**Product**
A four-axis palletizing robot arm with a vacuum gripper for single cartons. We sell it from our catalogue to packaging-line integrators and small factories.

**Why**
Their staff stack cartons by hand at the end of the line. They want a robot that stands between the conveyor and several pallets, and that can take heavier tools later.

**Must do**
- Carry 120 kg at the tool flange, tool included.
- Reach 2.3 m from the swivel axis, all the way round.
- At 2.0 m out, work with the tool flange anywhere from 0.5 to 1.5 m above the floor.
- Keep the tool level and turn it about the vertical.
- Stack 300 cartons an hour with the supplied gripper: 490 × 320 × 260 mm, 10 kg each.
- Return to a taught place within 1 mm.
- Hold the arm and the carton when power or air fails.

**Must fit**
- Concrete floor, on a foot within 0.8 × 1.1 m.
- Tools to ISO 9409-1-125-6-M10.
- Our separate control cabinet: 400 V three-phase, 8 kW. Its cables plug in at the foot.
- Factory air at 6 bar, G3/8.

**Place and handling**
- Indoors, dusty, occasional splashes: IP54.
- Behind a fence, in shift work.
- Under 1,300 kg, lifted in one piece.
- Cables and drives can be changed with the robot bolted down.

**Business**
- 300 a year.
- Middle of the market: cost matters, but a stopped line costs the customer more.
- We are a machine builder with machining, sheet-metal, welding, assembly and paint shops. We buy from foundries, forges, moulders, extruders, printing bureaus, gear makers and the bearing and drive trade.

The designer's answer:

**1. What the stack asks of the arm**

The tool axis stands 245 mm ahead of the wrist pivot and the shoulder 260 mm ahead of the swivel, so 2.3 m of reach leaves 1,795 mm between shoulder and wrist. Links of 887 and 972 mm would just give that with 150° between them. But at 2.0 m out, with the forearm at its limit of 15.5° up, they lift the flange to only 1.41 m. I take 1,050 and 1,150 mm, which give 1.75 m there and a reach of 260 + 2,125 + 245 = 2,630 mm.

Load cases:
- Payload on axis 2, lower arm level: 120 × 9.81 × 1.05 = 1,240 N m. With the arm's own weight I estimate 3,500 N m at most.
- Payload on axis 3, forearm level: 120 × 9.81 × 1.15 = 1,350 N m; about 2,100 N m in all.
- Swivel at 5 m/s² and 2.3 m: 120 × 2.3² × 2.2 rad/s² = 1,400 N m for the payload, and about 1,300 N m for the arm.

**2. Keep the elbow's motor at the shoulder**

A motor and reducer at the elbow would weigh about 72 kg and ask 72 × 9.81 × 1.05 = 740 N m more of axis 2. That nearly uses up its rating. Instead both drives sit in the turret's cheeks, facing each other. The far one turns the lower arm. The near one turns a 440 mm crank, and a drive link takes its motion to the forearm's tail.

**3. Keep the tool level without a motor**

A fifth motor at the wrist would add weight at the worst place. Two more parallelograms do the work: a levelling link from turret to elbow plate, and a top rod from there to the wrist. Their arms are 310 mm.

Payload and wrist tilt with about 390 N m. At the sharpest angle, 21°, a rod carries 390 / (0.31 × sin 21°) = 3.5 kN. I allow 7 kN for movement. A 30 mm pin, loaded 31 mm from its boss and bored there for its M12 end thread, then sees 7,000 × 31 / 2,570 = 84 MPa.

**4. Drives**

Motor torque × ratio × 0.8 efficiency, against the reducer's rating:

| Axis | Need, N m | Motor gives, N m | Reducer, rated / peak, N m | Speed |
|---|---|---|---|---|
| Swivel | 2,700 | 35 × 148 × 0.8 = 4,140 | 3,100 / 7,800 | 120°/s |
| Lower arm | 3,500 | 35 × 171 × 0.8 = 4,790 | 4,400 / 11,000 | 105°/s |
| Crank | 2,100 | 4,790 | 4,400 / 11,000 | 105°/s |
| Flange | 90, for a 0.8 × 0.5 m load at 10 rad/s² | 6.4 × 81 × 0.8 = 415 | 410 / 1,030 | 220°/s |

All four reducers are cycloidal and bring their own main bearings. The swivel's is hollow, so the cables rise through its middle in a steel tube. Every motor has a holding brake and an absolute encoder. The 35 N m are rated at 1,500 rpm, which gives the first three axes about half the speeds above; what faster moves need has to be checked against the motor's torque curve.

**5. The crank's force must not fall on one cheek**

At the drive's peak, with 30° between the arms, the drive link pulls with 11,000 / (0.44 × sin 30°) = 50 kN. A journal on the crank runs in a sealed spherical roller bearing, 50 × 90 × 28 mm, in the lower arm, so the two share this load between the cheeks. The bearing's outer ring floats 1.5 mm each way, because the reducers already locate both links.

**6. Nine pivots without play**

Each pivot eye has two taper roller bearings on a ground 42CrMo4 pin: 60 mm at the elbow, 40 mm at drive link, wrist and elbow plate, 30 mm in the levelling rods. A spacer between the cones sets 0.05 mm of preload and is ground to suit each eye.

**7. Stops that leave the full circle**

A fixed swivel stop would cost part of the turn. Here a peg under the turret pushes a dog, which slides 52 mm each way, on to a pad, so the turret stops at ±182°. After a full-speed crash the peg is bent and gets replaced.

Five polyurethane buffers between the cheeks stop both links. Between the arms, a buffer rail meets its stop at 24.5° as they fold, and a sixth buffer at 151.5° as they open. The controller stays between 30° and 150°.

**8. Holding the carton**

Eight 50 mm cups hold 8 × 66 = 528 N. A 10 kg carton at 5 m/s² sideways, with friction 0.5, needs 98 + 50 / 0.5 = 198 N. The suction valve is open without current and a non-return valve keeps the vacuum, so a carton stays on when power fails, and for a short while when air does.

**9. Cables that twist and bend**

- The bundle lies in a free loop of at least 1.4 m in the base. Half a turn twists it by 180 / 1.4 = 129° a metre, against 180° allowed.
- At elbow and wrist the lines lie side by side and bend in one plane round plastic saddles.
- A break plate on the turret lets either half of the harness be renewed alone.
- An outside hose feeds the turning gripper.

**10. Making 300 a year**

- *Sand-cast ductile iron:* base, turret, cheeks, lower arm, crank, links and elbow plate. Most are hollow or curved, and patterns suit this volume. Walls are drafted, and machining keeps to pads, seats and holes.
- *Sand-cast aluminium A356:* forearm and wrist body. In iron, the 45 kg forearm would weigh about 119 kg and ask 760 N m more of axis 2.
- *Separate cheeks:* a one-piece turret would be too tall for our mill. Ground shims bring the two reducer pilots into line within 0.02 mm.
- *Turned:* pins, spacers, motor flanges, hubs. Bearing seats on the pins are ground.
- *Laser-cut:* covers, stop plates, panels and the gripper plate.
- *Sintered PA12:* saddles and hose slide, whose curved flanges and flares need no mould.
- *Bought:* motors, reducers, swivel gears, bearings, seals, buffers, connectors, vacuum parts.

**11. Order of assembly**

1. Press cups into the eyes, gauge them, grind the spacers.
2. Fit the stop dog to the base. Build turret, swivel reducer, peg and cheeks, and lower them on to it. Once its carrier is screwed down from above, as section 13 asks, the reducer goes on to the base before the turret. The case's screws must then already be in its flange: they are 62 mm long with their heads, and the gap below is 58 mm.
3. Fit cable tube, swivel motor and stop plates.
4. Join lower arm and crank through their bearing, sling them in, and push in both reducers from outside.
5. Fit forearm, drive link, wrist, then top rod, elbow plate and levelling link.
6. Lay the harness with the swivel at mid-range; fit panel, covers, hose mast and gripper.

**12. Service**

- The connector panel comes out with the harness clamp on it, and the harness is pulled up through the turret.
- Gauge-pin holes on each axis find a lost zero again.
- Each grease room fills on the motor's side and drains through the output.

**13. Check against the brief**

- *Payload 120 kg:* to be tested on the castings; the drives' ratings above allow it up to half speed.
- *Reach 2.3 m, all round:* met, 2,630 mm and ±180°.
- *0.5 to 1.5 m high at 2.0 m out:* met, from 0.5 m with the forearm 43° down, up to 1.75 m.
- *Level tool, turning about the vertical:* met: the levelling rods are as long as the lower arm and the forearm, 1,050 and 1,150 mm, with 310 mm levers at both ends, and the bare flange turns ±360°. With the hose fitted, the flange is held to ±90° and the forearm to 95° down.
- *300 cartons an hour:* to be tested. Two half turns of 3.5 s, four short lifts of 0.7 s and 1 s for gripping make 10.8 s, against 12 s.
- *Within 1 mm:* to be tested.
- *Shift work:* not shown. The life of reducers, bearings, castings and moving cables has to be worked out from the cycle's loads.
- *Holding on failure:* missed for failing air, which the vacuum outlasts only for a short while; otherwise to be tested. Stops and mains failures are ramped. A tripped driver, however, closes its brake at speed; at up to 35 m/s² this can shed the carton, and the fence must stop it. For this gripper we therefore specify to the integrator a fence 2.4 m high that withstands a blow of 500 J, and with a carton on the cups the controller keeps the flange under 1.75 m. The carton's middle then hangs at 1.51 m at most. If one arm axis trips, the other, ramped down from up to 2.1 m/s at 5 m/s², can lift it 0.45 m more, and its corners reach 0.32 m further: 2.28 m. Its speed is at most √(5.5² + 4.0²) = 6.8 m/s, which with a fall from 1.96 m makes 231 + 192 = 423 J. For failing air, a receiver with a non-return valve must feed the ejector, and a pressure switch must make the controller set the carton down; the volume has to be worked out, with time to unload by hand if power is out too.
- *Foot:* met, 700 × 940 mm against 800 × 1,100 mm. The pull on its M20 anchors, and the concrete they need, are still to be calculated.
- *Tool flange, G3/8 air and cabinet plugs:* met, with six M10 on 125 mm, 160 mm outside and 80 mm inside; a G3/8 inlet rated 10 bar and two sockets sit on the base's panel.
- *8 kW supply, IP54:* to be tested.
- *Mass under 1,300 kg:* to be weighed. The castings' volumes put the arm at about 1,130 kg, and the specification carries 1,155 kg with gripper and carton.
- *Lifted in one piece:* to be tested, on three swivel eye bolts rated 2,300 kg each.
- *Service while bolted down:* missed for the swivel reducer, whose screws are reached only from below; met for the harness and, with the arms slung, for the motors and the other three reducers. The swivel reducer's carrier must be screwed down from above, like the arm's two, once the turret is lifted off, with an O-ring outside the screws to keep the grease in; the maker has to price this, and access to the case's screws has to be tried.
- *Cost:* not costed. Shims and spacers ground to suit take skilled time. A costing against the middle of the market is due before release.
- *Other weak spots:* the cable loop hangs a few centimetres below the wrist's ear, where it can snag and must get a guard, and the supplied gripper uses only a fraction of the payload.

The model below doesn't have the air receiver, its switch, the cable loop's guard or the swivel reducer's new fixing yet. We can't release the robot until all of them are settled.

design.py (build123d, millimetres) builds the pieces and their assembly, and ends with product, the parts list, where each made piece names the folder of its shop programs. Its other words: bodies: what moves as one, the first standing still; joins: how the copies of a body hold; joints: a tree, each at 0 in the pose drawn; stops: copies that meet at the end of a range; loops: pins that close a linkage; couples: gears, screws, belts and cables; followers: pushed along until they touch; cables: drawn only; order: each copy with the way it comes from, and how far; show: about six seconds of the product at work; stands: false if it is held, hung or bolted down; mounted: what a wall, door or bench holds; pushed: stays until it is moved on; yearly: how many are made in a year; spec: the ratings, loads, sizes and flows of such a product; drives: what moves each axis; tools: tool points with their payload. Part 1 of 5:

FILE: design.py
"""Four-axis palletizing robot, 120 kg payload, with a vacuum gripper."""

import math
from collections import namedtuple
from functools import cache

from build123d import *


def polar(length, angle, origin=(0, 0)):
    return (origin[0] + length * math.cos(math.radians(angle)), origin[1] + length * math.sin(math.radians(angle)))


def bolt_circle(diameter, count, first=0):
    return [polar(diameter / 2, first + 360 * k / count) for k in range(count)]


def grid(along, across, origin=(0, 0)):
    return [(origin[0] + i * along / 2, origin[1] + j * across / 2) for i, j in ((-1, -1), (1, -1), (1, 1), (-1, 1))]


# ---- Skeleton. Pivots are (x, z); angles rise from +x in side view.
SHOULDER = (260, 750)
LOWER_ARM, LOWER_ANGLE = 1050, 84
FOREARM, FORE_ANGLE = 1150, -33
CRANK, CRANK_ANGLE = 440, FORE_ANGLE + 180
LEVER, REAR_ANGLE, FRONT_ANGLE = 310, 156, 38  # arms of the two levelling parallelograms
TOOL_AHEAD, TOOL_BELOW = 245, 286  # flange face from the wrist pivot
BASE_ANGLE, GRIPPER_ANGLE = 33, 25
REAR_LEVER, FRONT_LEVER = polar(LEVER, REAR_ANGLE), polar(LEVER, FRONT_ANGLE)
ELBOW = polar(LOWER_ARM, LOWER_ANGLE, SHOULDER)
WRIST = polar(FOREARM, FORE_ANGLE, ELBOW)
CRANK_PIN, TAIL_PIN = polar(CRANK, CRANK_ANGLE, SHOULDER), polar(CRANK, CRANK_ANGLE, ELBOW)
ANCHOR_PIN, REAR_PIN = polar(LEVER, REAR_ANGLE, SHOULDER), polar(LEVER, REAR_ANGLE, ELBOW)
FRONT_PIN, HORN_PIN = polar(LEVER, FRONT_ANGLE, ELBOW), polar(LEVER, FRONT_ANGLE, WRIST)
ROD_Y, PLATE_Y, LEVEL_Y = 175, 228, 293  # planes of top rod, elbow plate and levelling link

# ---- Shop sizes
DRAFT = 1.2
PAD_SLOPE = math.tan(math.radians(15))
LEAD_IN = 1
BLEND = 2.5  # the least fillet in a casting's inside corners
SLIP = 0.04  # comes off a shaft or spigot that is pushed in by hand
CENTRING = 0.03  # H7/h6, comes off the spigots that centre a motor on its gearing
PRESS, TURNED_PRESS = 0.06, 0.09  # added to a ground and to a turned shaft that is pressed in
HOUSING = 0.04  # P7, comes off a bore round a bearing
DOWEL_GRIP = 0.02  # comes off the hole that keeps a dowel; a diamond pin's p6 shank is so much larger than its H7 hole
DIAMOND_LAND, DIAMOND_FLANK = {6: 1, 10: 2.5, 12: 2.5}, 30  # a diamond pin's two lands, as wide as in DIN 6321 C, and the slope of its flanks
DIAMOND_COLLAR, COLLAR_RECESS = (3, 2), (4, 2.1)  # its collar, and the recess in the joint that keeps this captive: so much wider than the pin, and so high
FITTING_SEAT, SEAT_CUTTER = (14, 16, 1), 32  # the milled flat under a screw for the user's fittings, and the side cutter whose round it runs out in
SEAT = 0.01  # k6, added to a shaft under a bearing
CUTTER_D = 19.05
CLAMP_HOLE = 6.8  # castings are screwed to the machine table through these
PITCH = {3: 0.5, 4: 0.7, 5: 0.8, 6: 1, 8: 1.25, 10: 1.5, 12: 1.75, 16: 2, 20: 2.5, 24: 3}
TAP_DRILL = {3: 2.5, 4: 3.3, 5: 4.2, 6: 5, 8: 6.8, 10: 8.5, 12: 10.2, 16: 14, 20: 17.5, 24: 21}
CLEARANCE = {3: 3.4, 4: 4.5, 5: 5.5, 6: 6.6, 8: 9, 10: 11, 12: 13.5, 16: 17.5, 20: 22}
COUNTERBORE = {6: 11, 8: 15, 10: 18, 12: 20, 16: 26}
HEAD = {3: (5.5, 2.5), 4: (7, 3), 5: (8.5, 4), 6: (10, 5), 8: (13, 6), 10: (16, 8), 12: (18, 10), 16: (24, 14), 20: (30, 17)}  # ISO 4762: head, key
FLANGE_THREAD, CASE_THREAD, MOTOR_THREAD, FOOT_THREAD, DECK_THREAD, EYE_THREAD, HUB_THREAD, SHAFT_FLANGE_THREAD, WRIST_THREAD = 14, 22, 18, 22, 26, 34, 30, 16, 19  # depths
SHEET, STRIP, PLATE = 3.04, 4.76, 6.35
COUNTERSINK = 27  # ISO 10642 M12
PLUG, PLUG_DRILL, PLUG_THREAD = 10, 9, 12  # M10 x 1 grease plugs

# ---- Mastering. At its zero each axis has two reamed holes in line for a gauge pin: turret facing away from the connector box, lower arm upright, forearm level.
# Axis 4 has two holes one over the other, for a gauge with two pins
ZERO_PIN, ZERO_DEPTH, WRIST_ZERO_PIN = 10, 15, (6, 8)

# ---- Pivots: ISO 355 taper roller bearings with their DIN 3760 seals, and circlips without lugs in DIN 472 grooves
# Beside its small end each bearing has a free room for its cage: so wide, between the two abutment diameters.
# The press fits close the raceways, so that a pair of cones stands further apart by the swell: four fifths of it come from the cups, and 0.03 from the cones.
Bearing = namedtuple("Bearing", "bore od width cup roller rollers land seal clip groove cage cone_abutment cup_abutment swell")
ROD_BEARING = Bearing(30, 55, 17, 13, 5.9, 19, 40, 7, 2, 58, 3, 36, 48, 0.15)
LINK_BEARING = Bearing(40, 68, 19, 14.5, 6.6, 22, 50, 8, 2.5, 71, 4, 46, 60, 0.15)
ELBOW_BEARING = Bearing(60, 95, 23, 17.5, 8.4, 25, 75, 10, 3, 98.5, 4, 67, 85, 0.12)
BEARING_NUMBERS = {ROD_BEARING: 32006, LINK_BEARING: 32008, ELBOW_BEARING: 32012}
GROOVE_PLAY, COVER_GRIP = 0.15, 0.4  # of a circlip in its groove; added to a sealing cap's rubber rim
PRELOAD, SPACER_PLAY = 0.05, 0.5  # a spacer is so much shorter than its fitted cones stand apart; its collar is so much smaller than the cups' bore
Eye = namedtuple("Eye", "bearing half spread")  # half its width; the distance between its two cups, pressed home
ROD_EYE = Eye(ROD_BEARING, 30, ROD_BEARING.clip + 2 * ROD_BEARING.cage)
LINK_EYE = Eye(LINK_BEARING, 34, LINK_BEARING.clip + 2 * LINK_BEARING.cage)
WRIST_EYE = Eye(LINK_BEARING, 62, 66)
PLATE_EYE = Eye(LINK_BEARING, 66, WRIST_EYE.spread)
ELBOW_EYE = Eye(ELBOW_BEARING, 72, 75)


def cone_front(eye):
    return (eye.spread + eye.bearing.swell) / 2


def cone_back(eye):
    return cone_front(eye) + eye.bearing.width


def clip_places(eye):
    return sorted({side * ((eye.spread - eye.bearing.clip) / 2 - eye.bearing.cage) for side in (-1, 1)})


def groove_places(eye):
    """Each of two circlips lies on its groove's inner flank; a single one is clamped between the cups."""
    return [z + math.copysign(GROOVE_PLAY / 2, z) if z else 0 for z in clip_places(eye)]


# ---- Servo motors; z = 0 on the flange, the shaft points to -z
Motor = namedtuple("Motor", "side flange length cap cap_length spigot shaft shaft_length key circle screw end_screw plug socket")
ARM_MOTOR = Motor(190, 20, 237, 110, 48, 114.3, 35, 79, (10, 8, 50), 200, 12, 10, 44, 40)
WRIST_MOTOR = Motor(130, 14, 245, 90, 48, 110, 22, 55, (6, 6, 32), 145, 8, 6, 34, 23)
SPIGOT_LENGTH, PILOT_DEPTH = 4, 7
MOTOR_SEAMS, MOTOR_SEAM, WRIST_MOTOR_NECK = (0.3, 0.88), 1.5, (116, 58)  # the frame's joints, as shares of its length, and their width; the neck's diameter and end
POWER_PLUG_AT, POWER_SOCKET_HEIGHT, SIGNAL_PLUG, SIGNAL_SOCKET_D, SIGNAL_PLUG_AT, SIGNAL_SOCKET_HEIGHT = 150, 22, 22, 17, 17, 14
SWIVEL_OUTLET, WRIST_OUTLET = (0.9, 0, -0.45), (0, 0, -1)  # the way in which a power cable leaves its plug
MOTOR_SCREW, SHAFT_THREAD, INPUT_THREAD, O_RING_SINK = {12: 35, 8: 30}, 24, 14, 0.8

# ---- Two-stage cycloidal reducers; z = 0 on the output face, the motor lies toward +z
Reducer = namedtuple("Reducer", "body flange flange_from flange_to length case_circle case_screw case_count out_circle out_screw out_angles pilot sun crank_circle centre_hole ratio dowel dowel_at")
DOWEL = (12, 30)
SWIVEL_REDUCER = Reducer(410, 480, 50, 82, 125, 445, 12, 16, 276, 16, (-20, 0, 20), 100, 116, 210, 120, 40, DOWEL, (-100, 0))
ARM_REDUCER = Reducer(308, 358, 74, 102, 102, 335, 12, 16, 200, 16, (-24, -8, 8, 24), 100, 30, 128, 64, 171, DOWEL, (-76, 0))
WRIST_REDUCER = Reducer(136, 175, 15, 35, 65, 157, 8, 12, 84, 10, (-16, 16), 40, 16, 56, 38, 81, (6, 16), (-51, 0))
PILOT_LENGTH = 8
# Grease goes in on the motor's side, and out through the carrier and the piece that is screwed to it.
GREASE_WAY, GREASE_WAY_R, GREASE_ANGLE = 8, 104, 120
GREASE_WAY_AT, DRAIN_END = polar(GREASE_WAY_R, GREASE_ANGLE), GREASE_WAY_R - GREASE_WAY
INPUT_COLLAR = (150, 101, 117)


def case_holes(reducer):
    return bolt_circle(reducer.case_circle, reducer.case_count, 180 / reducer.case_count)


def output_holes(reducer):
    return [polar(reducer.out_circle / 2, post + a) for post in (60, 180, 300) for a in reducer.out_angles]


def motor_holes(motor):
    return bolt_circle(motor.circle, 4, 45)


# ---- Base
FOOT, FOOT_CORNER, FOOT_UNDER, FOOT_TOP = (700, 940), 70, 17, 35
FOOT_PAD, FOOT_PADS = (170, 170), grid(470, 730)
ANCHORS = grid(560, 660) + grid(380, 820)
ANCHOR_SEAT, ANCHOR_SEAT_Z, ANCHOR_TOP = 42, 33, 60
BASE_CLAMPS = grid(620, 380) + grid(160, 880)
BASE_DOWELS, BASE_DOWEL = grid(500, 780)[1::2], 16  # H7, for two dowels that find its place again
DOME_R, DOME_TOP, DOME_ROUND, DOME_WALL = 300, 172, 45, 15  # its wall runs on down to the floor
LEDGE_R, LEDGE_UNDER, LEDGE_TOP, LEDGE_SEAT, LEDGE_SEAT_Z = 258, 11, 26, 564, 14  # carries the bottom cover, clear of the floor
BOTTOM_D, BOTTOM_T, BOTTOM_HOLES, BOTTOM_GASKET_HOLE = 560, 1.52, bolt_circle(538, 12, 15), 8.7  # the gasket's holes grip its spacers
BASE_SEAT, BASE_SEAT_Z, BASE_CEILING, BASE_CEILING_Z = 360, 180, 330, 142
BOX_WIDTH, BOX_END, BOX_TOP = 450, 370, 168
BOX_WINDOW, BOX_WINDOW_CORNER, BOX_WINDOW_Z = (380, 80), 15, 102
PANEL, PANEL_CORNER, GASKET, GASKET_SEATED, GASKET_SPACER = (424, 120), 10, 6, 4, 9  # the foam is squeezed by a third, down to its spacers
PANEL_HOLES = [(x, y) for x in (-202, -70, 70, 202) for y in (-50, 50)]
TUBE_STOCK, TUBE_D, TUBE_BORE, TUBE_TOP, TUBE_LAND, TUBE_PILOT = 83, 80, 70, 432, 28, 12
TUBE_FLANGE, TUBE_FLANGE_T, TUBE_HOLES = 136, 8, bolt_circle(118, 4, 45)
TUBE_O_RING_ROOM, BASE_EARTH = 2.8, (0, 96)  # the chamfer that squeezes the tube flange's O-ring; the casting's own earth screw
BUSH_BORE, BUSH_NECK, BUSH_FLANGE, BUSH_MOUTH, BUSH_HOLES, BUSH_THREAD = 62, 25, (102, 8), 6, bolt_circle(90, 4), 10  # keeps the harness off the steel tube
BUNDLE_CLAMP, BUNDLE_AT, BUNDLE_SCREWS, BUNDLE_SCREW_SEAT = (96, 34, 30), (90, 205, 104), [(-39, 0), (39, 0)], 23  # one half of the harness's clamp, which comes out through the window with the panel
BUNDLE_INSERT, BUNDLE_BORE = 60, 55
DRAIN_THREAD = 13

# ---- Swivel stop. The peg pushes a dog along a channel until this meets a pad, so the turret can pass 180 by 2 degrees each way
PEG_X, PEG_D = 305, 42
DOME_FLAT, DOME_FLAT_Z = 278, 92  # at the swivel's zero the dome is flattened, so that the peg can be let down out of its socket
DOG_AT, DOG_SEAT, DOG_PAD = (0, PEG_X), 173, (350, 126)
DOG_FOOT, DOG_SPINE, DOG_TOOTH, DOG_PLAY, DOG_TRAVEL = (140, 63.5, 14.5), (40, 27), (40, 52), 0.5, 52  # spine: width, height; tooth: length, height
STOP_PAD = (20, 44, 14)
CHANNEL = (DOG_FOOT[0] + 2 * (DOG_TRAVEL + STOP_PAD[0]), DOG_FOOT[1] + DOG_PLAY, DOG_FOOT[2] + DOG_PLAY)
KEEPER, KEEPER_CORNER, KEEPER_T, KEEPER_Y, KEEPER_HOLES = (320, 42), 4, 12.7, 41.5, [(x, 3) for x in (-135, -45, 45, 135)]
KEEPER_SCREWS = [(x, DOG_AT[1] + side * (KEEPER_Y + y)) for side in (-1, 1) for x, y in KEEPER_HOLES]

# ---- Turret; z = 0 on the swivel reducer's flange
TURRET_Z = BASE_SEAT_Z + SWIVEL_REDUCER.flange_to
RING_R, RING_TOP, NECK_R, NECK_Z = 255, 73, 212, 102
RING_PILOT, GEAR_ROOM_R, GEAR_ROOM_Z, ROOF_R, ROOF_Z = 44, 198, 90, 194, 142
DECK_FRONT, DECK_HALF, DECK_UNDER, DECK_TOP, DECK_SEAT = 404, 250, 133, 162, 165
KEEL_Y, KEEL_T, KEEL_FRONT, KEEL_UNDER = 135, 24, 380, 84
KEEL_HEEL = [(140, 30, 0), (195, 30, 0), (250, KEEL_UNDER, 40)]  # each keel sweeps down on to the ring's side
PEG_BOSS, PEG_SEAT, PEG_LENGTH, PEG_SOCKET = 84, 68, 142, 80
PEG_SHANK, PEG_TAPER, PEG_SCREW_SEAT = 50, 10, DECK_TOP - 2  # the shank slides in its socket, and a screw from the deck draws it home
GEAR_MODULE, PINION_TEETH, GEAR_TEETH, GEAR_WIDTH = 3, 34, 126, 26
MOTOR_RADIUS, MOTOR_ANGLE = GEAR_MODULE * (PINION_TEETH + GEAR_TEETH) / 2, 242
MOTOR_AT = polar(MOTOR_RADIUS, MOTOR_ANGLE)
LOBE_R, LOBE_FROM, LOBE_TO, STALK_R, STALK_BORE = 105, 24, 83, 85, 124
MOTOR_PAD, MOTOR_PAD_CORNER, MOTOR_PAD_UNDER, MOTOR_SEAT = 196, 14, 173, 223
SWIVEL_MOTOR_HOLES = [polar(ARM_MOTOR.circle / 2, MOTOR_ANGLE + 45 + 90 * k, MOTOR_AT) for k in range(4)]
TUBE_SEAL = (TUBE_D, 100, 10)
PINION_BEARING, PINION_BEARING_Z, PINION_BOSS = (60, 110, 22), 98, (144, 94, 124)  # 6212-2RS; its boss: diameter, from and to
TURRET_ZERO = polar(264, MOTOR_ANGLE - 25.5)
BASE_ZERO, BASE_ZERO_BOSS = (TURRET_ZERO[1], -TURRET_ZERO[0]), 34
ROOF_PLUGS = [(-60, 130), (-150, -20), (-125, 70)]  # three clamping holes lead into the gear room, and are tapped to fill and vent it
TURRET_CLAMPS = [(265, -45), (265, 45), *ROOF_PLUGS]
ENTRY_FLANGE, ENTRY_HOOD, ENTRY_INSERT, ENTRY_HOLES, ENTRY_THREAD = (130, 8), (96, 25), (76, 15), bolt_circle(114, 4, 45), 10  # closes the cable tube

# ---- Stops of axes 2 and 3, hidden between the cheeks: a plate in front of the shoulder and one behind it carry buffers, which the links meet 1 to 2 degrees past their ranges
# A buffer takes 70 kN and 1 kJ at half its height. The lower arm falls on two, 145 from its axis: 2.4 MPa at rest, 7.5 MPa at the drive's peak, 1.7 kJ at full speed.
# Backward it brings 1.2 kJ to a large one, which takes 1.55.
BUFFER_D, LARGE_BUFFER_D, BUFFER_H, BUFFER_STUD, STOP_PLATE_T = 80, 100, 60, 22, 25.4
Stop = namedtuple("Stop", "post screws buffers sizes notches")  # the first buffer is the crank's; a notch lets cables pass
FRONT_STOP = Stop((358, 0), [(338, -42), (338, 42)], [(411, -92), (405, -8), (405, 80)], [BUFFER_D] * 3, [])
REAR_STOP = Stop((116, 0), [(136, -42), (136, 42)], [(66, -72), (70, 82)], [BUFFER_D, LARGE_BUFFER_D], [(56, 2, -26)])
STOP_RIM = 22  # round a plate's screws
STOP_POST, STOP_POST_CORNER, STOP_THREAD = (80, 128), 14, 28
STOP_FACE = 175  # from the shoulder axis to the faces that meet the buffers
LOWER_RANGE, CRANK_RANGE = (0, 135), (60, 195.5)

# ---- Stops between the arms. Opening, a buffer on the lower arm's hub meets an anvil on the crank at 151.5 degrees, and is at half its height at 162
SPREAD_AT, SPREAD_R, SPREAD_ANGLE, SPREAD_Z = 151.5, 167, 208, 96  # the buffer's middle, on the lower arm
SPREAD_HORN, SPREAD_ANVIL, SPREAD_TOP = [(138, 40, 10), (190, 40, 10), (158, 96, 10), (124, 80, 10)], [(50, -65, 10), (200, -85, 10), (198, -38, 8), (90, -38, 8)], 128  # x outward through it
SPREAD_PAD, SPREAD_PAD_Z = (200, 285), 24  # thickens the hub's wall under the horn: from and to, and its inner face
# Folding, the drive link's eye and the crank's ears meet the lug's buffer rail at 24.5 degrees. It takes 1.8 kJ in the 25 of stroke to 21.
RAIL_BUFFER, RAIL_BUFFER_TOP, RAIL_BUFFER_PLATE, RAIL_BUFFER_HOLES = (80, 100, 55), 62, 10, [(0, -24), (0, 24)]

# ---- Cheeks; origin on the shoulder axis, z outward from the robot's middle plane.
# The turret is taller than the mill's travel, so they are screwed and dowelled to its deck
CHEEK_R, CHEEK_OUT, CHEEK_PARTING, CHEEK_IN = 212, 240, 218, 135
CHEEK_FOOT = SHOULDER[1] - TURRET_Z - DECK_SEAT  # down to the deck
SHIM, SHIM_SIZE, SHIM_AT = 4, (364, 158), (-48, 157)  # one under each cheek, ground to bring both reducers' pilots into line
CHEEK_SOLE = CHEEK_FOOT - SHIM
FOOT_FLANGE_IN, FOOT_FLANGE_T = 75, 30
CHEEK_OUTLINE = [(-224, -314, 10), (134, -314, 10), (0, 0, CHEEK_R), (209, 128, -30), (167, 192, 12), (0, 0, CHEEK_R)]
CHEEK_POCKET = [(-190, -266, 22), (110, -266, 22), (138, -196, 16), (0, 0, -CHEEK_R), (-184, -168, 16)]
BRACKET_OUTLINE = [(*REAR_LEVER, 45), (-420, -90, -190), (-150, -190, 50), (-110, 125, 40), (-205, 260, -100)]
BRACKET_T = 40
LUG_POCKET, LUG_POCKET_R, LUG_POCKET_FLOOR = polar(196, 50), 16, 177  # cores out the heavy place under the eye bolt
FLANGE_SEAT, CHEEK_PILOT, CHEEK_RELIEF = 204, 38, 376
CABLE_HOLE, CABLE_HOLE_AT = (68, 52), (-17, -256)  # it lets a power plug through
# It is lifted by three legs, with the lower arm at 60 degrees and the crank at 95: its centre of gravity then lies between the two eyes on the cheeks and the one on the turret's roof.
EYE_SEAT, EYE_FLAT, EYE_ANGLE = (150, 199, 190), (128, 180, 168), 50  # the flat: from and to along x, and its floor
REAR_EYE, REAR_EYE_BOSS, REAR_EYE_SEAT = (-130, 110), 56, 190
FOOT_SCREWS = [(x, 102) for x in (-190, -120, 10, 100)]  # x and z, from above
DECK_SCREWS = [(x, 214) for x in (-80, 100)]  # from below
FOOT_DOWELS = [(-155, 102), (55, 102)]  # a round dowel and a diamond pin
FOOT_SCREW_SEAT, FOOT_STRIP_TO = 26, 117
CLAMP_RELIEF = (9, 55)  # shortens the clamping holes in the rim
ZERO_R = 199  # the topmost clamping hole is opened and reamed for the gauge pin
CHEEK_ZERO, LOWER_ZERO, CRANK_ZERO = (0, ZERO_R), (ZERO_R, 0), (0, -ZERO_R)
CHEEK_CLAMPS = [(-150, -235), (90, -235), (112, 182), CHEEK_ZERO]
CHEEK_FITTINGS, FITTING_THREAD = [(190, 208), (285, 208)], 12  # screws for the user's fittings in the near cheek's rear edge: along it, and z
HUB_FACE = 130  # the shoulder reducers' output faces

# ---- Motor flange of axes 2 and 3
FLANGE_D, FLANGE_T, FLANGE_BOSS, FLANGE_HEIGHT = 360, 14, 280, 40
FLANGE_ROOM, FLANGE_ROOM_DEPTH, FLANGE_THROAT = 264, 8, 70
INPUT_SEAL, INPUT_SEAL_Z = (60, 80, 8), 16
FLANGE_SPIGOT = (290, 4)  # it enters the bore of the reducer's case
FLANGE_PLUGS = bolt_circle(248, 2, 90)  # grease goes in at the lower one; the upper one vents the first filling

# ---- Lower arm; x from shoulder to elbow, z toward the near side
LOWER_OUTLINE = [(0, 0, 175), (400, 1726, 1900), (LOWER_ARM, 0, 71), (215, 69, -48)]
LOWER_HALF, LOWER_NEAR, LOWER_CREASE, LOWER_WALL = 118, 54, 730, 10
LOWER_PLAN = [(-200, -LOWER_HALF, 0), (1150, -LOWER_HALF, 0), (1150, LOWER_HALF, 0), (LOWER_CREASE, LOWER_HALF, 40), (555, LOWER_NEAR, 950), (-200, LOWER_NEAR, 0)]
LOWER_ROOM_PLAN = [(-200, -96, 0), (140, -96, 30), (200, -108, 30), (740, -108, 40), (830, -84, 15), (830, 84, 15), (732, 108, 30), (557, 44, 940), (-200, 44, 0)]
FORK_FROM, FORK_HALF, ELBOW_FACE, ELBOW_PAD = 850, 76, 120, 114
FORK_NOTCH, FORK_NOTCH_CORNER = (665, -72), 60  # the front wall is cut back to here, so that the folding forearm clears it over the buffer rail's stroke
FORK_NOTCH_RIM = [(590, -160, 0), (815, -122, 0), (755, -123, 60), (655, -140, 60)]  # thickens the wall inward round the notch's end
EAR_POCKET, EAR_POCKET_FLOOR = [(882, -80, 16), (995, -55, 10), (LOWER_ARM, 0, -60), (992, 45, 10), (882, 33, 16)], 102  # cores the ears out from inside
LUG_OUTLINE, LUG_HALF = [(305, 8, 10), (438, 16, 10), (410, 60, 8), (343, 51, 8), (316, 34, 8)], 44
LUG_SEAT_AT, LUG_SLOPE = (377, 60), 8  # the lug's head is a buffer rail, on a milled seat
LOWER_FITTINGS = [(250, -70), (280, -20)]  # screws for the user's fittings in the rear wall: from the elbow, and z
LOWER_MOUTH, LOWER_MOUTH_CORNER, BULKHEAD_HOLE, BULKHEAD_HOLE_Y = (118, 275), 50, (120, 110), -28  # cable ways
LOWER_WINDOW = (600, -58)
HUB_PAD, SUPPORT_FACE, SUPPORT_BOSS = 250, 56, 130
SUPPORT_BEARING, SUPPORT_BORE, SUPPORT_Z, SUPPORT_BOSS_END = (50, 90, 28), 90.02, 23, 15  # a sealed spherical roller bearing BS2-2210-2RS in an H7 seat
SUPPORT_FLOAT, SUPPORT_LIP = 1.5, 82  # its outer ring slides so far each way, since the reducers locate both links; the bore of the lip before it
SUPPORT_END = SUPPORT_Z + SUPPORT_BEARING[2]
LOWER_HORN, LOWER_HORN_Z = [(140, -50, 10), (40, -150, 10), (STOP_FACE - 15, -222, 15), (STOP_FACE - 15, -110, 15)], (-106, -60)  # meets the rear buffer; x toward it
LOWER_ANVIL = [(50, -180, 0), (270, -180, 0), (205, -153, 30), (100, -153, 30)]  # doubles the wall that meets the front buffers
LOWER_DRAIN, CRANK_DRAIN = (172, -105), (121, 112)  # radius and z of the hubs' grease outlets
LOWER_CLAMPS = [polar(152, a) for a in (100, 180, 265)] + [(402, 50), (935, -55), (935, 25)]
CLAMP_BLOCK, CLAMP_SCREWS, CLAMP_WAYS_Z = (30, 66, 50), [(0, -18), (0, 18)], 38  # it is split through its ways
CLAMP_CAP_SCREWS, CLAMP_CAP_THREAD, CLAMP_SQUEEZE = [(0, -28.5), (0, 28.5)], 10, 0.4
CLAMP_WAYS = {"power": (-18, 12), "encoder": (-5, 8), "gripper": (6, 7), "air": (18, 10)}  # place and diameter
WINDOW, WINDOW_CORNER, COVER, COVER_CORNER = (150, 72), 25, (196, 104), 22  # access to the harness
COVER_HOLES = grid(172, 64)

# ---- Crank; x from shoulder to pin, z toward the near side
LINK_FORK_HALF, LINK_FORK_FACE, LINK_PAD = LINK_EYE.half + 3, 64, 96
CRANK_FORK_DEPTH, TAIL_FORK_DEPTH = 125, 92  # the crank's clears the drive link over the stroke of the opening stop
CRANK_FORK_ROOT, TAIL_FORK_ROOT = 30, 10  # the radii with which the walls sweep into the ears
CRANK_PARTING, CRANK_BACK, CRANK_WEB, CRANK_FACE = 76, 62, 84, 92
CRANK_HUB_R = 122  # its face covers the reducer's outer O-ring
CRANK_NECK_BACK, ANVIL_BLEND = 59, 10  # the arm's neck is flush with the anvil's back, and sweeps up into its side
CRANK_ARM_OUTLINE = [(CRANK, 0, 60), (410, 134, -76), (205, -20, 140), (70, -10, 52), (272, -168, -152)]
CRANK_WEB_OUTLINE = [(395, 0, 38), (200, -10, 115), (106, 114, -25), (0, 0, CRANK_HUB_R + 6), (-112, -108, -25), (-72, -142, 20), (20, -226, 42), (86, -212, 42), (310, -195, -148)]
CRANK_PLAN = [(48, CRANK_NECK_BACK, 0), (210, CRANK_NECK_BACK, 40), (300, -62, 30), (520, -62, 0), (520, CRANK_FACE, 0), (48, CRANK_FACE, 0)]
CRANK_ROOM_PLAN, CRANK_WALL, CRANK_RELIEF = [(216, 72, 6), (298, -LINK_FORK_HALF, 20), (365, -LINK_FORK_HALF, 0), (365, 72, 20)], 16, (44, 108)
CRANK_LUG_HOLE, CRANK_LUG_HOLE_D = (66, -220), 18
CRANK_CLAMPS = [(20, -238), (-15, -150), (185, -70), (165, 10)]  # the last one is in the arm
CRANK_HORN, CRANK_HORN_Z = [(STOP_FACE - 10, 115, 10), (STOP_FACE - 10, 168, 10), (135, 168, 10), (125, 85, 10)], (CRANK_NECK_BACK, 112)  # meets the front buffer; x toward it
JOURNAL_D, JOURNAL_HEAD, JOURNAL_WASHER, JOURNAL_THREAD = 60, (72, 6), (60, 21, 4), 45

# ---- Drive link, levelling link and top rod; x from eye to eye
Link = namedtuple("Link", "length bow width half eye_r eye pad flare round")
DRIVE_LINK = Link(LOWER_ARM, 113, 82, 22, 64, LINK_EYE, 100, 90, 5)
LEVEL_LINK = Link(LOWER_ARM, 90, 50, 18, 46, ROD_EYE, 76, 140, 5)
TOP_ROD = Link(FOREARM, 0, 42, 16, 46, ROD_EYE, 74, 220, 6)
SLOT_WIDTH, SLOT_LENGTH, SLOTS_AT = 44, 160, (128, 340)  # to each side of the middle
SLOT_BRIDGE = sum(SLOTS_AT) / 2
EYE_POCKET, EYE_POCKET_AT, EYE_POCKET_DEPTH = 34, 88, 8
FLUTE_RIM, FLUTE_FROM, FLUTE_DEPTH = 12, 150, 6
LINK_CLAMPS_AT = (100, 300)

# ---- Forearm; origin on the elbow, x toward the wrist
FORE_HALF, FORE_WALL = 70, 16
FORE_OUTLINE = [(-CRANK, 0, 64), (-338, -68, -58), (-106, -40, -42), (0, 0, 70), (106, -41, -42), (160, 62, 60), (239, -55, -80), (FOREARM, 0, 58), (20, -394, 600), (-178, 150, 58), (-352, 100, -34)]
FORE_PLAN = [(-520, 62, 0), (-384, 62, 14), (-366, 55, 14), (-276, 55, 14), (-254, FORE_HALF, 14), (900, FORE_HALF, 400), (1070, 60, 400), (1220, 60, 0)]
FORE_ROOM = [(-176, 146, 40), (-226, 106, 24), (0, 0, -72), (93, 36, 18), (160, 62, 44), (239, -55, -96), (1035, 13, 44), (20, -394, 584)]
TAIL_ROOM_PLAN = [(-CRANK + 60, 22, 12), (-90, 22, 16)]
FORE_ROOM_PLAN = [(-270, FORE_HALF - FORE_WALL, 0), (900, FORE_HALF - FORE_WALL, 400), (1100, 43, 0)]
FORE_ELBOW_PAD, FORE_TIP_PAD = 118, 94
TAIL_POCKETS, TAIL_POCKET_WIDTH, TAIL_POCKET_FLOOR = [((-301, 38), 66), ((-183, 42), 116)], 36, 36  # middle, length
Mouth = namedtuple("Mouth", "hub facing end floor")  # a cable way in the underside: the hub that it opens to, the way that its saddle faces, its far end, and a level inside the room
FORE_MOUTHS, MOUTH_WIDTH = [Mouth(0, -35, 280, 80), Mouth(FOREARM, -55, 1000, 0)], 70
FORE_WINDOW = (560, 70)
SADDLE_R, LINER_WALL, LINER_FLANGE, LINER_GLUE = 57, 4, (6, 13), 0.1  # the seat on a hub; the liner's flanges: thickness and height
FORE_M12 = [(195, 144), (195, 100), (864, 57), (864, 13)]
FORE_M8 = [(-92, 103), (-36, 103), (365, 119), (365, 81)]

# ---- Elbow plate; origin on the elbow
PLATE_HALF, PLATE_FACE, PLATE_BOSS_R, PLATE_PAD, PLATE_HUB_R, PLATE_HUB_AT = 20, 22, 42, 66, 54, 22
PLATE_OUTLINE = [(0, 0, 62), (*FRONT_LEVER, PLATE_BOSS_R), (-75, 800, -640), (*REAR_LEVER, PLATE_BOSS_R), (-254, 45, -42), (-102, -29, -42)]
PLATE_WINDOW = [(-62, 102, 24), (40, 90, 18), (112, 130, 16)]
PLATE_POCKET, PLATE_POCKET_DEPTH = [(-225, 128, 14), (-128, 68, 14), (-128, 124, 14)], 12
PLATE_CLAMPS = [(-160, 108), (165, 150), (0, 145), (100, 55)]
PIN_SOCKET, PIN_WEB, PIN_RECESS, PIN_WASHER = 23, 12, 32, 2.5  # the seat of an overhung pin, from its face

# ---- Wrist body; origin on the wrist pivot, axes as the robot's
EAR_R, EAR_IN, EAR_OUT, EAR_FACE = 66, 70, 94, 96
WRIST_FLOOR, WRIST_UNDER, WRIST_FRONT, WRIST_CORNER, WRIST_THROAT = -131, -170, 348, 50, 150
WRIST_OUTLINE = [(0, 0, EAR_R), (172, WRIST_UNDER + 40, 40), (400, WRIST_UNDER + 5, 5), (400, WRIST_FLOOR - 5, 5), (268, WRIST_FLOOR + 100, -100)]
WRIST_CROWN = 2  # the draft adds so much at the parting
EAR_PANEL, EAR_PANEL_DEPTH = [(92, -32, 9), (66, -64, 9), (150, -120, 9), (168, -104, 9)], 4
HORN_IN, HORN_PARTING, HORN_OUT, HORN_PIN_FACE, HORN_R = 84, 100, 122, 124, 46
HORN_OUTLINE = [(0, 0, 60), (176, -126, 36), (274, -142, 20), (*FRONT_LEVER, HORN_R), (121, 222, -62), (5, 131, -62)]
HORN_WINDOW = [(112, 32, 16), (210, -72, 20), (212, 105, 18)]
WRIST_BOSS, WRIST_MOTOR_SEAT, WRIST_OUTPUT = 180, -128, -240
WRIST_REDUCER_SEAT = WRIST_OUTPUT + WRIST_REDUCER.flange_to
WRIST_ROOM, WRIST_SEAL, WRIST_THROAT_BORE = 36, (35, 52, 7), 42
WRIST_PLUG_Z = -176  # a grease plug on each side of the reducer's boss
WRIST_ZERO_Z, WRIST_CLAMP_SCREWS, WRIST_CLAMP_SEAT = -192, [(102, -42), (120, -58)], 7
MAST_PAD, MAST_PAD_CORNER, MAST_PAD_AT, MAST_FACE, MAST_SCREW_SEAT = (44, 96), 10, (262, 105), 82, 11.5
MAST_SCREWS = grid(26, 70, MAST_PAD_AT)
WRIST_CLAMPS_UP = [(166, -56), (166, 56), (333, -45), (333, 45)]
WRIST_CLAMPS_ACROSS = [(105, 88), (160, 130), (262, -30)]

# ---- Pins
PIN_FLANGE, PIN_FLANGE_T, PIN_HOLES, PIN_NOSE = 80, 10, bolt_circle(66, 4, 45), 12
SLEEVE, SLEEVE_WEB = 38, 12
ROD_PIN_HEAD, ROD_GAP = (38, 4), 1
LEVEL_PAD, LEVEL_FACE = 60, LEVEL_Y - ROD_EYE.half - ROD_GAP  # the bosses on cheek and elbow plate hold the levelling link outside the far motor flange
SHAFT_FLANGE, SHAFT_FLANGE_T, SHAFT_HOLES, SHAFT_NOSE = 114, 16, bolt_circle(95, 6), 30
CAP_HEAD, CAP_HEAD_T, CAP_RECESS = 96, 17, 10
END_THREAD, CAP_THREAD = 26, 28  # depths of the M12 and M16 threads in the pins' ends
END_WASHER, END_COVER_T, SLEEVE_RECESS = (50, 9), 7, 22

# ---- Tool flange, ISO 9409-1-125-6-M10: 160 h8 outside, 80 H7 inside. It sits in the output hub, whose screws it covers; z = 0 on its face
TOOL_D, TOOL_BORE, TOOL_T, TOOL_PROUD = 160, 80, 22, 8
TOOL_HOLES, TOOL_DOWEL_AT, TOOL_DOWEL, TOOL_DOWEL_DEPTH = bolt_circle(125, 6), (0, 62.5), (10, 18), 12  # hub and gripper each have a diamond pin in its 10 H7 hole
TOOL_SCREWS, TOOL_SCREW_SEAT = [polar(62.5, a) for a in (30, 150, 210, 330)], 13
OUTPUT_D, OUTPUT_TOP, OUTPUT_SCREW_SEAT = 172, TOOL_BELOW + WRIST_OUTPUT, 13
OUTPUT_WELL, OUTPUT_PORT_Z = (32, 27), 32  # the grease outlet: its well's diameter and floor, and the height of its plug

# ---- Hose mast; axes as the wrist's
HOSE, HOSE_WAY = 38, 48
MAST_AT, MAST_SECTION, MAST_WALL, MAST_FROM, MAST_TO = (235, 42), (50, 30), 3, 179, 535
MAST_HOLES = [(0, -MAST_SECTION[1] / 2, z) for z in (230, 285)]  # for the user's fittings
MAST_FOOT_X, MAST_FOOT_END, MAST_FOOT_LOW, MAST_BEND, MAST_VENT = (200, 300), 14, 58, 8, 10
GUIDE_AT, GUIDE_D, GUIDE_H, GUIDE_CIRCLE = (255, 0), 86, 31, 64
GUIDE_NOSE = (HOSE_WAY - 0.6, 6)  # lines the hole in the plate under it
GUIDE_HOLES = bolt_circle(GUIDE_CIRCLE, 3, 75)
HOSE_ARM, HOSE_ARM_WIDTH, HOSE_ARM_ANGLE, HOSE_TAB, HOSE_TAB_DROP = 182, 40, -17, 52, 68
CLIP_WALL, CLIP_WIDTH, CLIP_FOOT, CLIP_HOLES = 4, 18, 6, (-52, -34)
SLIDE_D, SLIDE_LENGTH, SLIDE_THROAT, SLIDE_MOUTH = 56, 30, HOSE + 4, 52  # the ring on the hose arm flares both ways, so that the ribs run through it

# ---- Gripper; origin on the flange face, x along the rails
GRIP_PLATE, GRIP_PLATE_T, GRIP_PLATE_CORNER, GRIP_PILOT = (240, 290), 9.53, 15, 72
RAIL, RAIL_LENGTH, RAIL_SPAN = 40, 800, 250  # 40 x 40 profile, slot 8
RAIL_SLOT, RAIL_LIP, RAIL_CHAMBER, RAIL_DEPTH, RAIL_CORE = 8, 4.5, 20, 12, 6.8
GRIP_HOLES = grid(180, RAIL_SPAN)
CUP_BAR, CUP_BAR_AT, CUP_SPAN = (30, RAIL_SPAN + RAIL, 20), (-204, -68, 68, 204), 120
CUP_D, CUP_HEIGHT, PORT, PORT_PITCH, PORT_DRILL = 50, 43, 13.16, 1.337, 11.8  # G1/4
SHELF, SHELF_CORNER, SHELF_AT = (140, RAIL_SPAN + RAIL), 10, (-295, 235)
SHELF_HOLES, UNIT_HOLES = [(0, -RAIL_SPAN / 2), (0, RAIL_SPAN / 2)], grid(100, 120)
POST_AT, POST, POST_CLIPS, POST_HOLES = 165, (44, 175), (48, 115), [(-11, 0), (11, 0)]
TIE_AT, TIE = (-170, -205, -44), (7.6, 1.6)  # where the hose is tied to the near rail; the band's width and thickness
CARTON = (490, 320, 260)

# ---- Swivel gears: a matched set from the reducer's maker, case-hardened and ground to grade 5 for their 16 m/s
GEAR_Z, GEAR_WEB, GEAR_RIM, GEAR_HUB, GEAR_HOLES = 320, 10, 340, 160, bolt_circle(136, 6)
GEAR_BORE, BACKLASH = 110, 0.15
PINION_Z, PINION_WIDTH, PINION_SLEEVE, PINION_LENGTH, PINION_SCREW_SEAT = GEAR_Z - 2, 30, 57, 157, 28
PINION_COLLAR, PINION_CLIP = 70, (68, 57, 2)  # DIN 471: outside, groove, thickness

# ---- Connector panel and battery board
POWER_SOCKET, SIGNAL_SOCKET = ((-112, 0), (112, 36), (130, 32)), ((10, 0), (66, 36), (83, 32))  # middle, cut-out, screws
AIR_INLET, AIR_INLET_D, AIR_INLET_HOLE, EARTH_STUD = (78, -20), 20, 20.5, (-40, 32)
GREASE_OUTLET, OUTLET_PLUG = (78, 20), (22, 3, 10)  # the plug: its collar's diameter and height, and its thread's length
AIR_PORT = 16.66  # G3/8
BOARD, BOARD_CORNER, BOARD_AT, BOARD_T, BOARD_STANDOFF = (84, 66), 3, (140, 0), 1.6, 12
CELL_AT, CELL_PEG, CELL_PEGS = (-26, 18), 2.64, [(-23.25, 24), (23.23, 12)]  # Keystone 2460 holder
BOARD_HOLES, BOARD_PLUGS, STANDOFF_D = grid(74, 56), [(x, -20) for x in (-24, -8, 8, 24)], 4.2
LUG_LENGTH, LUG_BARREL, LUG_T, TOOTHED_WASHER = 22, 6, 1, 0.7

# ---- Harness. Each line's diameter, its place in the swivel's tube, and its place behind the connector panel
# The three thickest lie in the middle, where the bundle's bends are widest.
LINES = {"swivel power": (14, polar(9.2, 200), (-142, 0)), "swivel encoder": (8, polar(22.2, 200), (-12, -2)), "crank power": (14, polar(9.2, 320), (-102, 4)), "crank encoder": (8, polar(14.8, 260), (0, -2)),
         "lower arm power": (14, polar(9.2, 80), (-122, -6)), "lower arm encoder": (8, polar(22.2, 320), (12, -2)), "power": (12, polar(17.3, 20), (-82, 0)), "encoder": (8, polar(22.2, 80), (22, -13)),
         "gripper": (7, polar(22.2, 52), (32, -6)), "air": (10, polar(16.1, 140), AIR_INLET)}
CROSSINGS = {"swivel encoder": (-83, 27, -94), "crank encoder": (-56, 26, -93), "air": (-94, -23, -103)}  # behind the panel, these pass over and under the power cables
# The bundle bends out of the tube's foot, turns into an orbit on the bottom cover, and rises to its clamp. It lies free for 1.4 to 1.5 m, and untwisted at the middle of the swivel's range,
# so that half a turn each way twists it by under 130 degrees a metre; its tightest bends are five diameters
TWIST_BEND, TWIST_TURN, TWIST_ORBIT, TWIST_Z, TWIST_HEADING, SWIVEL_MIDDLE = 88, 95, 224, 40, 175, BASE_ANGLE - 90
TWIST_RISE = [(205, 59, 49, 126, 17), (156, 95, 72, 162, 25), (109, 130, 95, 126, 15)]  # x, y, z, heading, climb
PANEL_OUT = 200  # the orbit lets the panel come out so far with the clamp, to change the cell or the harness
# The arms' four lines are plugged at a plate on the rear stop, so that either half of the harness is renewed alone. Each one's place on it, and its thread
BREAK_WAYS, BREAK_HEIGHT = {"power": (-27, 20), "encoder": (-1, 16), "gripper": (22, 16), "air": (44, 16)}, 59
BREAK_PLATE, BREAK_ARCH, BREAK_SCREWS = (-43, 58, 3, 74), (28, 42), [(-26, STOP_PLATE_T / 2), (26, STOP_PLATE_T / 2)]  # its edges; the arch over the lower arm's cables
BREAK_THREAD, BREAK_PITCH, BREAK_TAIL, BREAK_COLLAR, BREAK_MOUTH = 8, 1.5, 20, 5, 17

# ---- The loops at elbow and wrist. The four lines lie side by side between two clamps, and bend in one plane, at R 60 or more, round a saddle on the forearm's hub
Grip = namedtuple("Grip", "at heading seat")  # the middle of a clamp's ways in its link's side view; its seat lies to the left (1) or right (-1)
LOWER_GRIP, HUMP_GRIP, TIP_GRIP, WRIST_GRIP = Grip((800, 17), 3, 1), Grip((260, 118), -8, 1), Grip((1041, -27), -18, 1), Grip((136, 27), 90, -1)
LOOP_CLAMP, LOOP_CLAMP_THREAD, GRIP_PAD, GRIP_BRIDGE = (30, 66, 10), 12, (38, 78, 30), (38, 130, 18)  # one half of a clamp; the cast seats in the lower arm and across the forearm
ELBOW_LOOP = [((66, -111), 90), ((67, 0), 96), ((53, 84), 91), ((68, 131), 54), ((117, 162), 11), ((171, 153), -30)]  # 555 long: places in the forearm's side view, and headings
WRIST_LOOP = [((-62, -37), -65), ((-11, -115), -40), ((54, -136), 5), ((112, -101), 54)]  # 422 long: in the wrist's, where it hangs a little below the ear
BRACKET_LEG, BRACKET_BEND, BRACKET_WIDTH, BRACKET_REACH = [(112, 44, 6), (84, -48, 10), (128, -80, 10)], 5, 34, 106  # it carries the wrist's clamp from the far ear


# ---------------------------------------------------------------- outlines and features
LOW, HIGH = (Align.CENTER, Align.CENTER, Align.MIN), (Align.CENTER, Align.CENTER, Align.MAX)


def flank_normal(first, second):
    (x0, y0, r0), (x1, y1, r1) = first, second
    return math.degrees(math.atan2(y1 - y0, x1 - x0) - math.acos((r0 - r1) / math.hypot(x1 - x0, y1 - y0)))


def belt(circles, inset=0):
    """The outline of a belt laid anticlockwise round circles (x, y, r); a negative r presses it in from outside."""
    circles = [(x, y, r - inset) for x, y, r in circles]
    spans = []
    for pair in zip(circles, circles[1:] + circles[:1]):
        spans.append([polar(r, flank_normal(*pair), (x, y)) for x, y, r in pair])
    with BuildSketch() as outline:
        with BuildLine():
            for (start, end), (after, _) in zip(spans, spans[1:] + spans[:1]):
                TangentArc(end, after, tangent=Line(start, end) % 1)
        make_face()
    return outline.sketch

def cornered(corners):
    """A polygon of corners (x, y, fillet radius)."""
    with BuildSketch() as outline:
        Polygon(*[c[:2] for c in corners], align=None)
        for x, y, radius in corners:
            if radius:
                fillet(outline.vertices().sort_by_distance((x, y, 0))[0], radius)
    return outline.sketch


def both_sides(corners):
    return [(x, -y, r) for x, y, r in corners] + corners[::-1]


def rounded(size, radius, at=(0, 0)):
    return belt([(x, y, radius) for x, y in grid(size[0] - 2 * radius, size[1] - 2 * radius, at)])


def disc(radius, at=(0, 0)):
    with BuildSketch() as outline:
        with Locations(at):
            Circle(radius)
    return outline.sketch


def sector(radius, start, end):
    with BuildSketch() as outline:
        Polygon((0, 0), *[polar(radius, start + k * (end - start) / 3) for k in range(4)], align=None)
    return outline.sketch


def tapered(outline, start, end, draft=DRAFT):
    """The outline at z = start, narrowing by the draft on its way to z = end."""
    with BuildPart() as prism:
        extrude(outline, amount=abs(end - start), taper=draft)
    return (prism.part if end > start else prism.part.mirror(Plane.XY)).moved(Pos(0, 0, start))


def drafted(outline, low, high, parting=0):
    """A cast body that is widest at its parting."""
    with BuildPart() as body:
        add([tapered(outline, parting, high), tapered(outline, parting, low)])
    return body.part


def cast_window(outline, low, high, parting=0):
    """The sand that forms a window: it is narrowest at the parting."""
    with BuildPart() as sand:
        add([tapered(outline, high, parting, 2), tapered(outline, low, parting, 2)])
    return sand.part


def seen_from_above(corners):
    """The room that a link's plan view (x, z, fillet radius) leaves it."""
    with BuildPart() as room:
        with BuildSketch(Plane.XZ):
            add(cornered(corners))
        extrude(amount=400, both=True)
    return room.part


def pad(diameter, face, stock=0, at=(0, 0), root=5, way=None):
    """A low round boss whose face, at z = face, is machined."""
    way = way or math.copysign(1, face)
    with BuildPart() as boss:
        with Locations(Location((*at, face - way * root), (0 if way > 0 else 180, 0, 0))):
            Cone(diameter / 2 + root * PAD_SLOPE, diameter / 2 - stock * PAD_SLOPE, root + stock, align=LOW)
    return boss.part


def creases(part, inside_only=False):
    """The edges at which two faces meet at more than 20 degrees."""
    normals = {}
    for face in part.faces():
        for edge in face.edges():
            normals.setdefault(edge, []).append(face.normal_at(edge @ 0.5))
    sharp = [(edge, pair) for edge, pair in normals.items() if len(pair) == 2 and pair[0].get_angle(pair[1]) > 20]
    return ShapeList(edge for edge, (a, b) in sharp if not inside_only or part.is_inside(edge @ 0.5 + 0.2 * (a - b)))


def blend(casting, radius=BLEND):
    """Fillets the inside corners of the casting that is being built."""
    fillet(creases(casting.part, inside_only=True), radius)


def turned(corners):
    """A solid of revolution about z, from corners (r, z) or (r, z, fillet radius)."""
    with BuildPart() as solid:
        with BuildSketch(Plane.XZ):
            add(cornered([(*c, 0)[:3] for c in corners]))
        revolve(axis=Axis.Z)
    return solid.part


def stepped(steps, start=0, lead=0.5, inside=False):
    """The line (r, z) along a shaft or bore of steps (diameter, z where it ends), with its sharp corners chamfered."""
    line, way = [], math.copysign(1, steps[-1][1] - start)
    for k, (d, end) in enumerate(steps):
        for z, other, toward in ((start, k - 1, way), (end, k + 1, -way)):
            rise = (d - steps[other][0]) / 2 * (-1 if inside else 1) if 0 <= other < len(steps) else lead + 1
            corner = [(d / 2 + (lead if inside else -lead), z), (d / 2, z + toward * lead)] if rise > lead > 0 else [(d / 2, z)]
            line += corner if toward == way else corner[::-1]
        start = end
    return line


def shaft(outside, inside=None):
    """A turned piece between its outer line and its bore's, both drawn toward +z."""
    return turned(outside + (inside or [(0, outside[0][1]), (0, outside[-1][1])])[::-1])


def drill_depth(size, depth):
    return depth + math.ceil(3 * PITCH[size])


def at_height(points, z, up=True):
    """Places on a face at z that looks up, or down."""
    return [Location((x, y, z), (0 if up else 180, 0, 0)) for x, y in points]


def facing(point, normal):
    return Location(Plane(point, z_dir=normal))


def on_rim(radius, z, angle, centre=(0, 0)):
    """A place on a round face, looking outward."""
    return facing((*polar(radius, angle, centre), z), (*polar(1, angle), 0))


def on_flank(first, second, along, z, parting=0):
    """A place on the straight, drafted flank between two circles of a casting's outline, looking outward."""
    return Pos(*first[:2], parting) * Rot(0, 0, flank_normal(first, second)) * Pos(first[2], along) * Rot(0, 90 + math.copysign(DRAFT, parting - z), 0) * Pos(parting - z, 0)


def fitting_place(first, second, along, z, parting=0):
    """The middle of a fitting's flat, which is milled upright into a drafted flank."""
    return on_flank(first, second, along, z, parting) * Rot(0, math.copysign(DRAFT, z - parting), 0) * Pos(0, 0, -FITTING_SEAT[2])


def swung(circles, angle):
    return [(*polar(y, angle + 90, polar(x, angle)), r) for x, y, r in circles]


def drilled(places, diameter, depth):
    """Cuts flat-bottomed holes into the part that is being built."""
    with Locations(*places):
        Cylinder(diameter / 2, depth, align=HIGH, mode=Mode.SUBTRACT)


def through(points, diameter):
    with Locations(*points):
        Cylinder(diameter / 2, 1000, mode=Mode.SUBTRACT)


def spot_faced(places, diameter, above=20):
    with Locations(*places):
        Cylinder(diameter / 2, above, align=LOW, mode=Mode.SUBTRACT)


def fitting_flats(places):
    (length, height, _), r = FITTING_SEAT, SEAT_CUTTER / 2
    with Locations(*[place * Rot(0, 90, 0) for place in places]):
        add(tapered(belt([(-r, end * length / 2, r) for end in (-1, 1)]), -height / 2, height / 2, 0), mode=Mode.SUBTRACT)


def tapped(places, size, depth):
    """Cuts blind tapped holes: the thread at its major diameter, and the tap drill's hole under it."""
    drilled(places, size, depth)
    drilled(places, TAP_DRILL[size], drill_depth(size, depth))


def grease_port(place, depth):
    drilled([place * Pos(0, 0, 2)], PLUG, PLUG_THREAD + 2)
    drilled([place], PLUG_DRILL, depth)


def diamond_holes(places, diameter, depth):
    """Cuts H7 holes for diamond pins, with the recesses for their collars."""
    drilled(places, diameter, depth)
    drilled(places, diameter + COLLAR_RECESS[0], COLLAR_RECESS[1])


def dowel_hole(reducer, z, up=True):
    """Cuts the hole for the diamond pin that clocks a reducer's carrier."""
    diamond_holes(at_height([reducer.dowel_at], z, up), reducer.dowel[0], reducer.dowel[1] / 2 + 2)


def bored(place, steps, lead=LEAD_IN):
    """Cuts a stepped bore (diameter, depth) down from a face, with a lead-in at its mouth."""
    line = stepped([(d, -depth) for d, depth in steps], lead=0)
    mouth = [(0, 0), (line[0][0] + lead, 0), (line[0][0], -lead)] if lead else [(0, 0), line[0]]
    with Locations(place):
        add(turned(mouth + line[1:] + [(0, line[-1][1])]), mode=Mode.SUBTRACT)


def bored_through(at, diameter, low, high):
    with Locations(at):
        add(shaft(stepped([(diameter, high)], low, LEAD_IN, inside=True)), mode=Mode.SUBTRACT)


def bearing_bore(at, eye, middle=0):
    """Cuts the straight bore for two taper roller bearings, with the grooves for the circlips between them."""
    bored_through(at, eye.bearing.od - HOUSING, middle - eye.half, middle + eye.half)
    with Locations(*[(*at, middle + z) for z in groove_places(eye)]):
        Cylinder(eye.bearing.groove / 2, eye.bearing.clip + GROOVE_PLAY, mode=Mode.SUBTRACT)


def pin_seat(place):
    """Cuts the socket of an overhung pin, and from the other side the recess for its screw."""
    bored(place, [(ROD_BEARING.bore, PIN_SOCKET), (CLEARANCE[12], PIN_SOCKET + PIN_WEB), (PIN_RECESS, 75)])


def shifted(points, origin):
    return [(origin[0] + x, origin[1] + y) for x, y in points]


# ---------------------------------------------------------------- base and turret
BOX_FACE = Plane((0, BOX_END, BOX_WINDOW_Z), x_dir=(-1, 0, 0), z_dir=(0, 1, 0))


def dome_flat(inset=0):
    """What the flat takes off the dome, or off the room behind its wall."""
    y, z = inset - DOME_FLAT, DOME_FLAT_Z - inset
    with BuildPart() as cut:
        with BuildSketch(Plane.YZ):
            add(cornered([(y + 3, 200, 0), (y - 60, 200, 0), (y - 60, z - 12, 0), (y, z, 6 + inset)]))
        extrude(amount=DOME_R, both=True)
    return cut.part


def base_room(stock=0):
    inner = DOME_R - DOME_WALL
    ledge = [(inner, LEDGE_UNDER, BLEND), (LEDGE_R, LEDGE_UNDER), (LEDGE_R, LEDGE_TOP, 4), (inner - 0.5, LEDGE_TOP, 6)]
    with BuildPart() as room:
        add(turned([(0, -10), (inner + 1, -10), *ledge, (inner - 5, DOME_TOP - 18, DOME_ROUND - 15), (BASE_CEILING / 2 + 24, DOME_TOP - 18, 10), (BASE_CEILING / 2 - 2 * stock, BASE_CEILING_Z - stock), (0, BASE_CEILING_Z - stock)]))
        add(dome_flat(DOME_WALL), mode=Mode.SUBTRACT)
    return room.part


def base_duct(end=BOX_END):
    with BuildPart() as duct:
        with BuildSketch(BOX_FACE.offset(end - BOX_END)):
            RectangleRounded(*BOX_WINDOW, BOX_WINDOW_CORNER)
        extrude(amount=190 - end)
    return duct.part


@cache
def base_casting(stock=0):
    with BuildPart() as base:
        add(tapered(rounded(FOOT, FOOT_CORNER), FOOT_UNDER, FOOT_TOP, 3))
        fillet(base.edges().group_by(Axis.Z)[-1], 6)
        with BuildPart() as box:
            add(tapered(rounded((BOX_WIDTH, 300), 12, (0, BOX_END - 130)), FOOT_TOP - 5, BOX_TOP, 2))
            fillet(box.edges().group_by(Axis.Z)[-1], 6)
            split(bisect_by=BOX_FACE, keep=Keep.BOTTOM)
        add([tapered(rounded(FOOT_PAD, 55, at), FOOT_UNDER, -stock, 5) for at in FOOT_PADS])
        add(tapered(disc(DOME_R), FOOT_UNDER, -stock, 5))
        blend(base, 5)
        with BuildPart() as dome:
            add(turned([(0, FOOT_TOP - 5), (DOME_R + 12, FOOT_TOP - 5), (DOME_R + 12, FOOT_TOP), (DOME_R, FOOT_TOP, 10), (DOME_R - 5, DOME_TOP, DOME_ROUND), (0, DOME_TOP)]))
            add(pad(BASE_SEAT, BASE_SEAT_Z, stock, root=12))
            blend(dome, 5)
            add(dome_flat(), mode=Mode.SUBTRACT)
        add(tapered(rounded(DOG_PAD, 14, DOG_AT), BOX_TOP - 2, DOG_SEAT + stock, 2))
        add(tapered(disc(BASE_ZERO_BOSS / 2, BASE_ZERO), BOX_TOP - 2, BASE_SEAT_Z + stock, 3))
        add([base_room(stock), base_duct(BOX_END + 1)], mode=Mode.SUBTRACT)
    return base.part


def make_base():
    with BuildPart() as base:
        add(base_casting())
        bored_through((0, 0), SWIVEL_REDUCER.pilot, BASE_CEILING_Z, BASE_SEAT_Z)
        bored(*at_height([(0, 0)], BASE_CEILING_Z, up=False), [(SWIVEL_REDUCER.pilot, 5)], TUBE_O_RING_ROOM)
        through(output_holes(SWIVEL_REDUCER), CLEARANCE[16])
        through(ANCHORS, CLEARANCE[20])
        spot_faced(at_height(ANCHORS, ANCHOR_SEAT_Z), ANCHOR_SEAT)
        through(BASE_CLAMPS, CLAMP_HOLE)
        tapped(at_height([*TUBE_HOLES, BASE_EARTH], BASE_CEILING_Z, up=False), 6, FLANGE_THREAD)
        drilled(at_height([(0, 0)], 0, up=False), LEDGE_SEAT, LEDGE_SEAT_Z)
        drilled(at_height(BOTTOM_HOLES, LEDGE_SEAT_Z, up=False), 6, LEDGE_TOP - LEDGE_SEAT_Z + 1)
        through(BASE_DOWELS, BASE_DOWEL)
        dowel_hole(SWIVEL_REDUCER, BASE_SEAT_Z)
        drilled(at_height([BASE_ZERO], BASE_SEAT_Z), ZERO_PIN, ZERO_DEPTH)
        through([GREASE_WAY_AT], PORT_DRILL)
        drilled(at_height([GREASE_WAY_AT], BASE_CEILING_Z, up=False), PORT, DRAIN_THREAD)
        add(tapered(rounded(CHANNEL[:2], CUTTER_D / 2, DOG_AT), DOG_SEAT, DOG_SEAT - CHANNEL[2], 0), mode=Mode.SUBTRACT)
        drilled(at_height(KEEPER_SCREWS, DOG_SEAT), 12, DOG_SEAT - BASE_CEILING_Z + 1)
        tapped([BOX_FACE.location * Pos(*at) for at in PANEL_HOLES], 6, FLANGE_THREAD)
    return base.part


def on_deck(points):
    """Where points (x, z) of both cheeks' feet lie on the deck."""
    return [(SHOULDER[0] + x, side * z) for side in (-1, 1) for x, z in points]


DECK_STRIP = (DECK_FRONT - 30, CHEEK_OUT - FOOT_FLANGE_IN + 6)
DECK_STRIPS = [(DECK_FRONT / 2 + 9, side * (CHEEK_OUT + FOOT_FLANGE_IN) / 2) for side in (-1, 1)]
DECK_SCREW_SEAT, TUBE_BOSS = DECK_UNDER + 4, ENTRY_FLANGE[0]


TURRET_PARTING, RING_LEAN = 50, 0.8
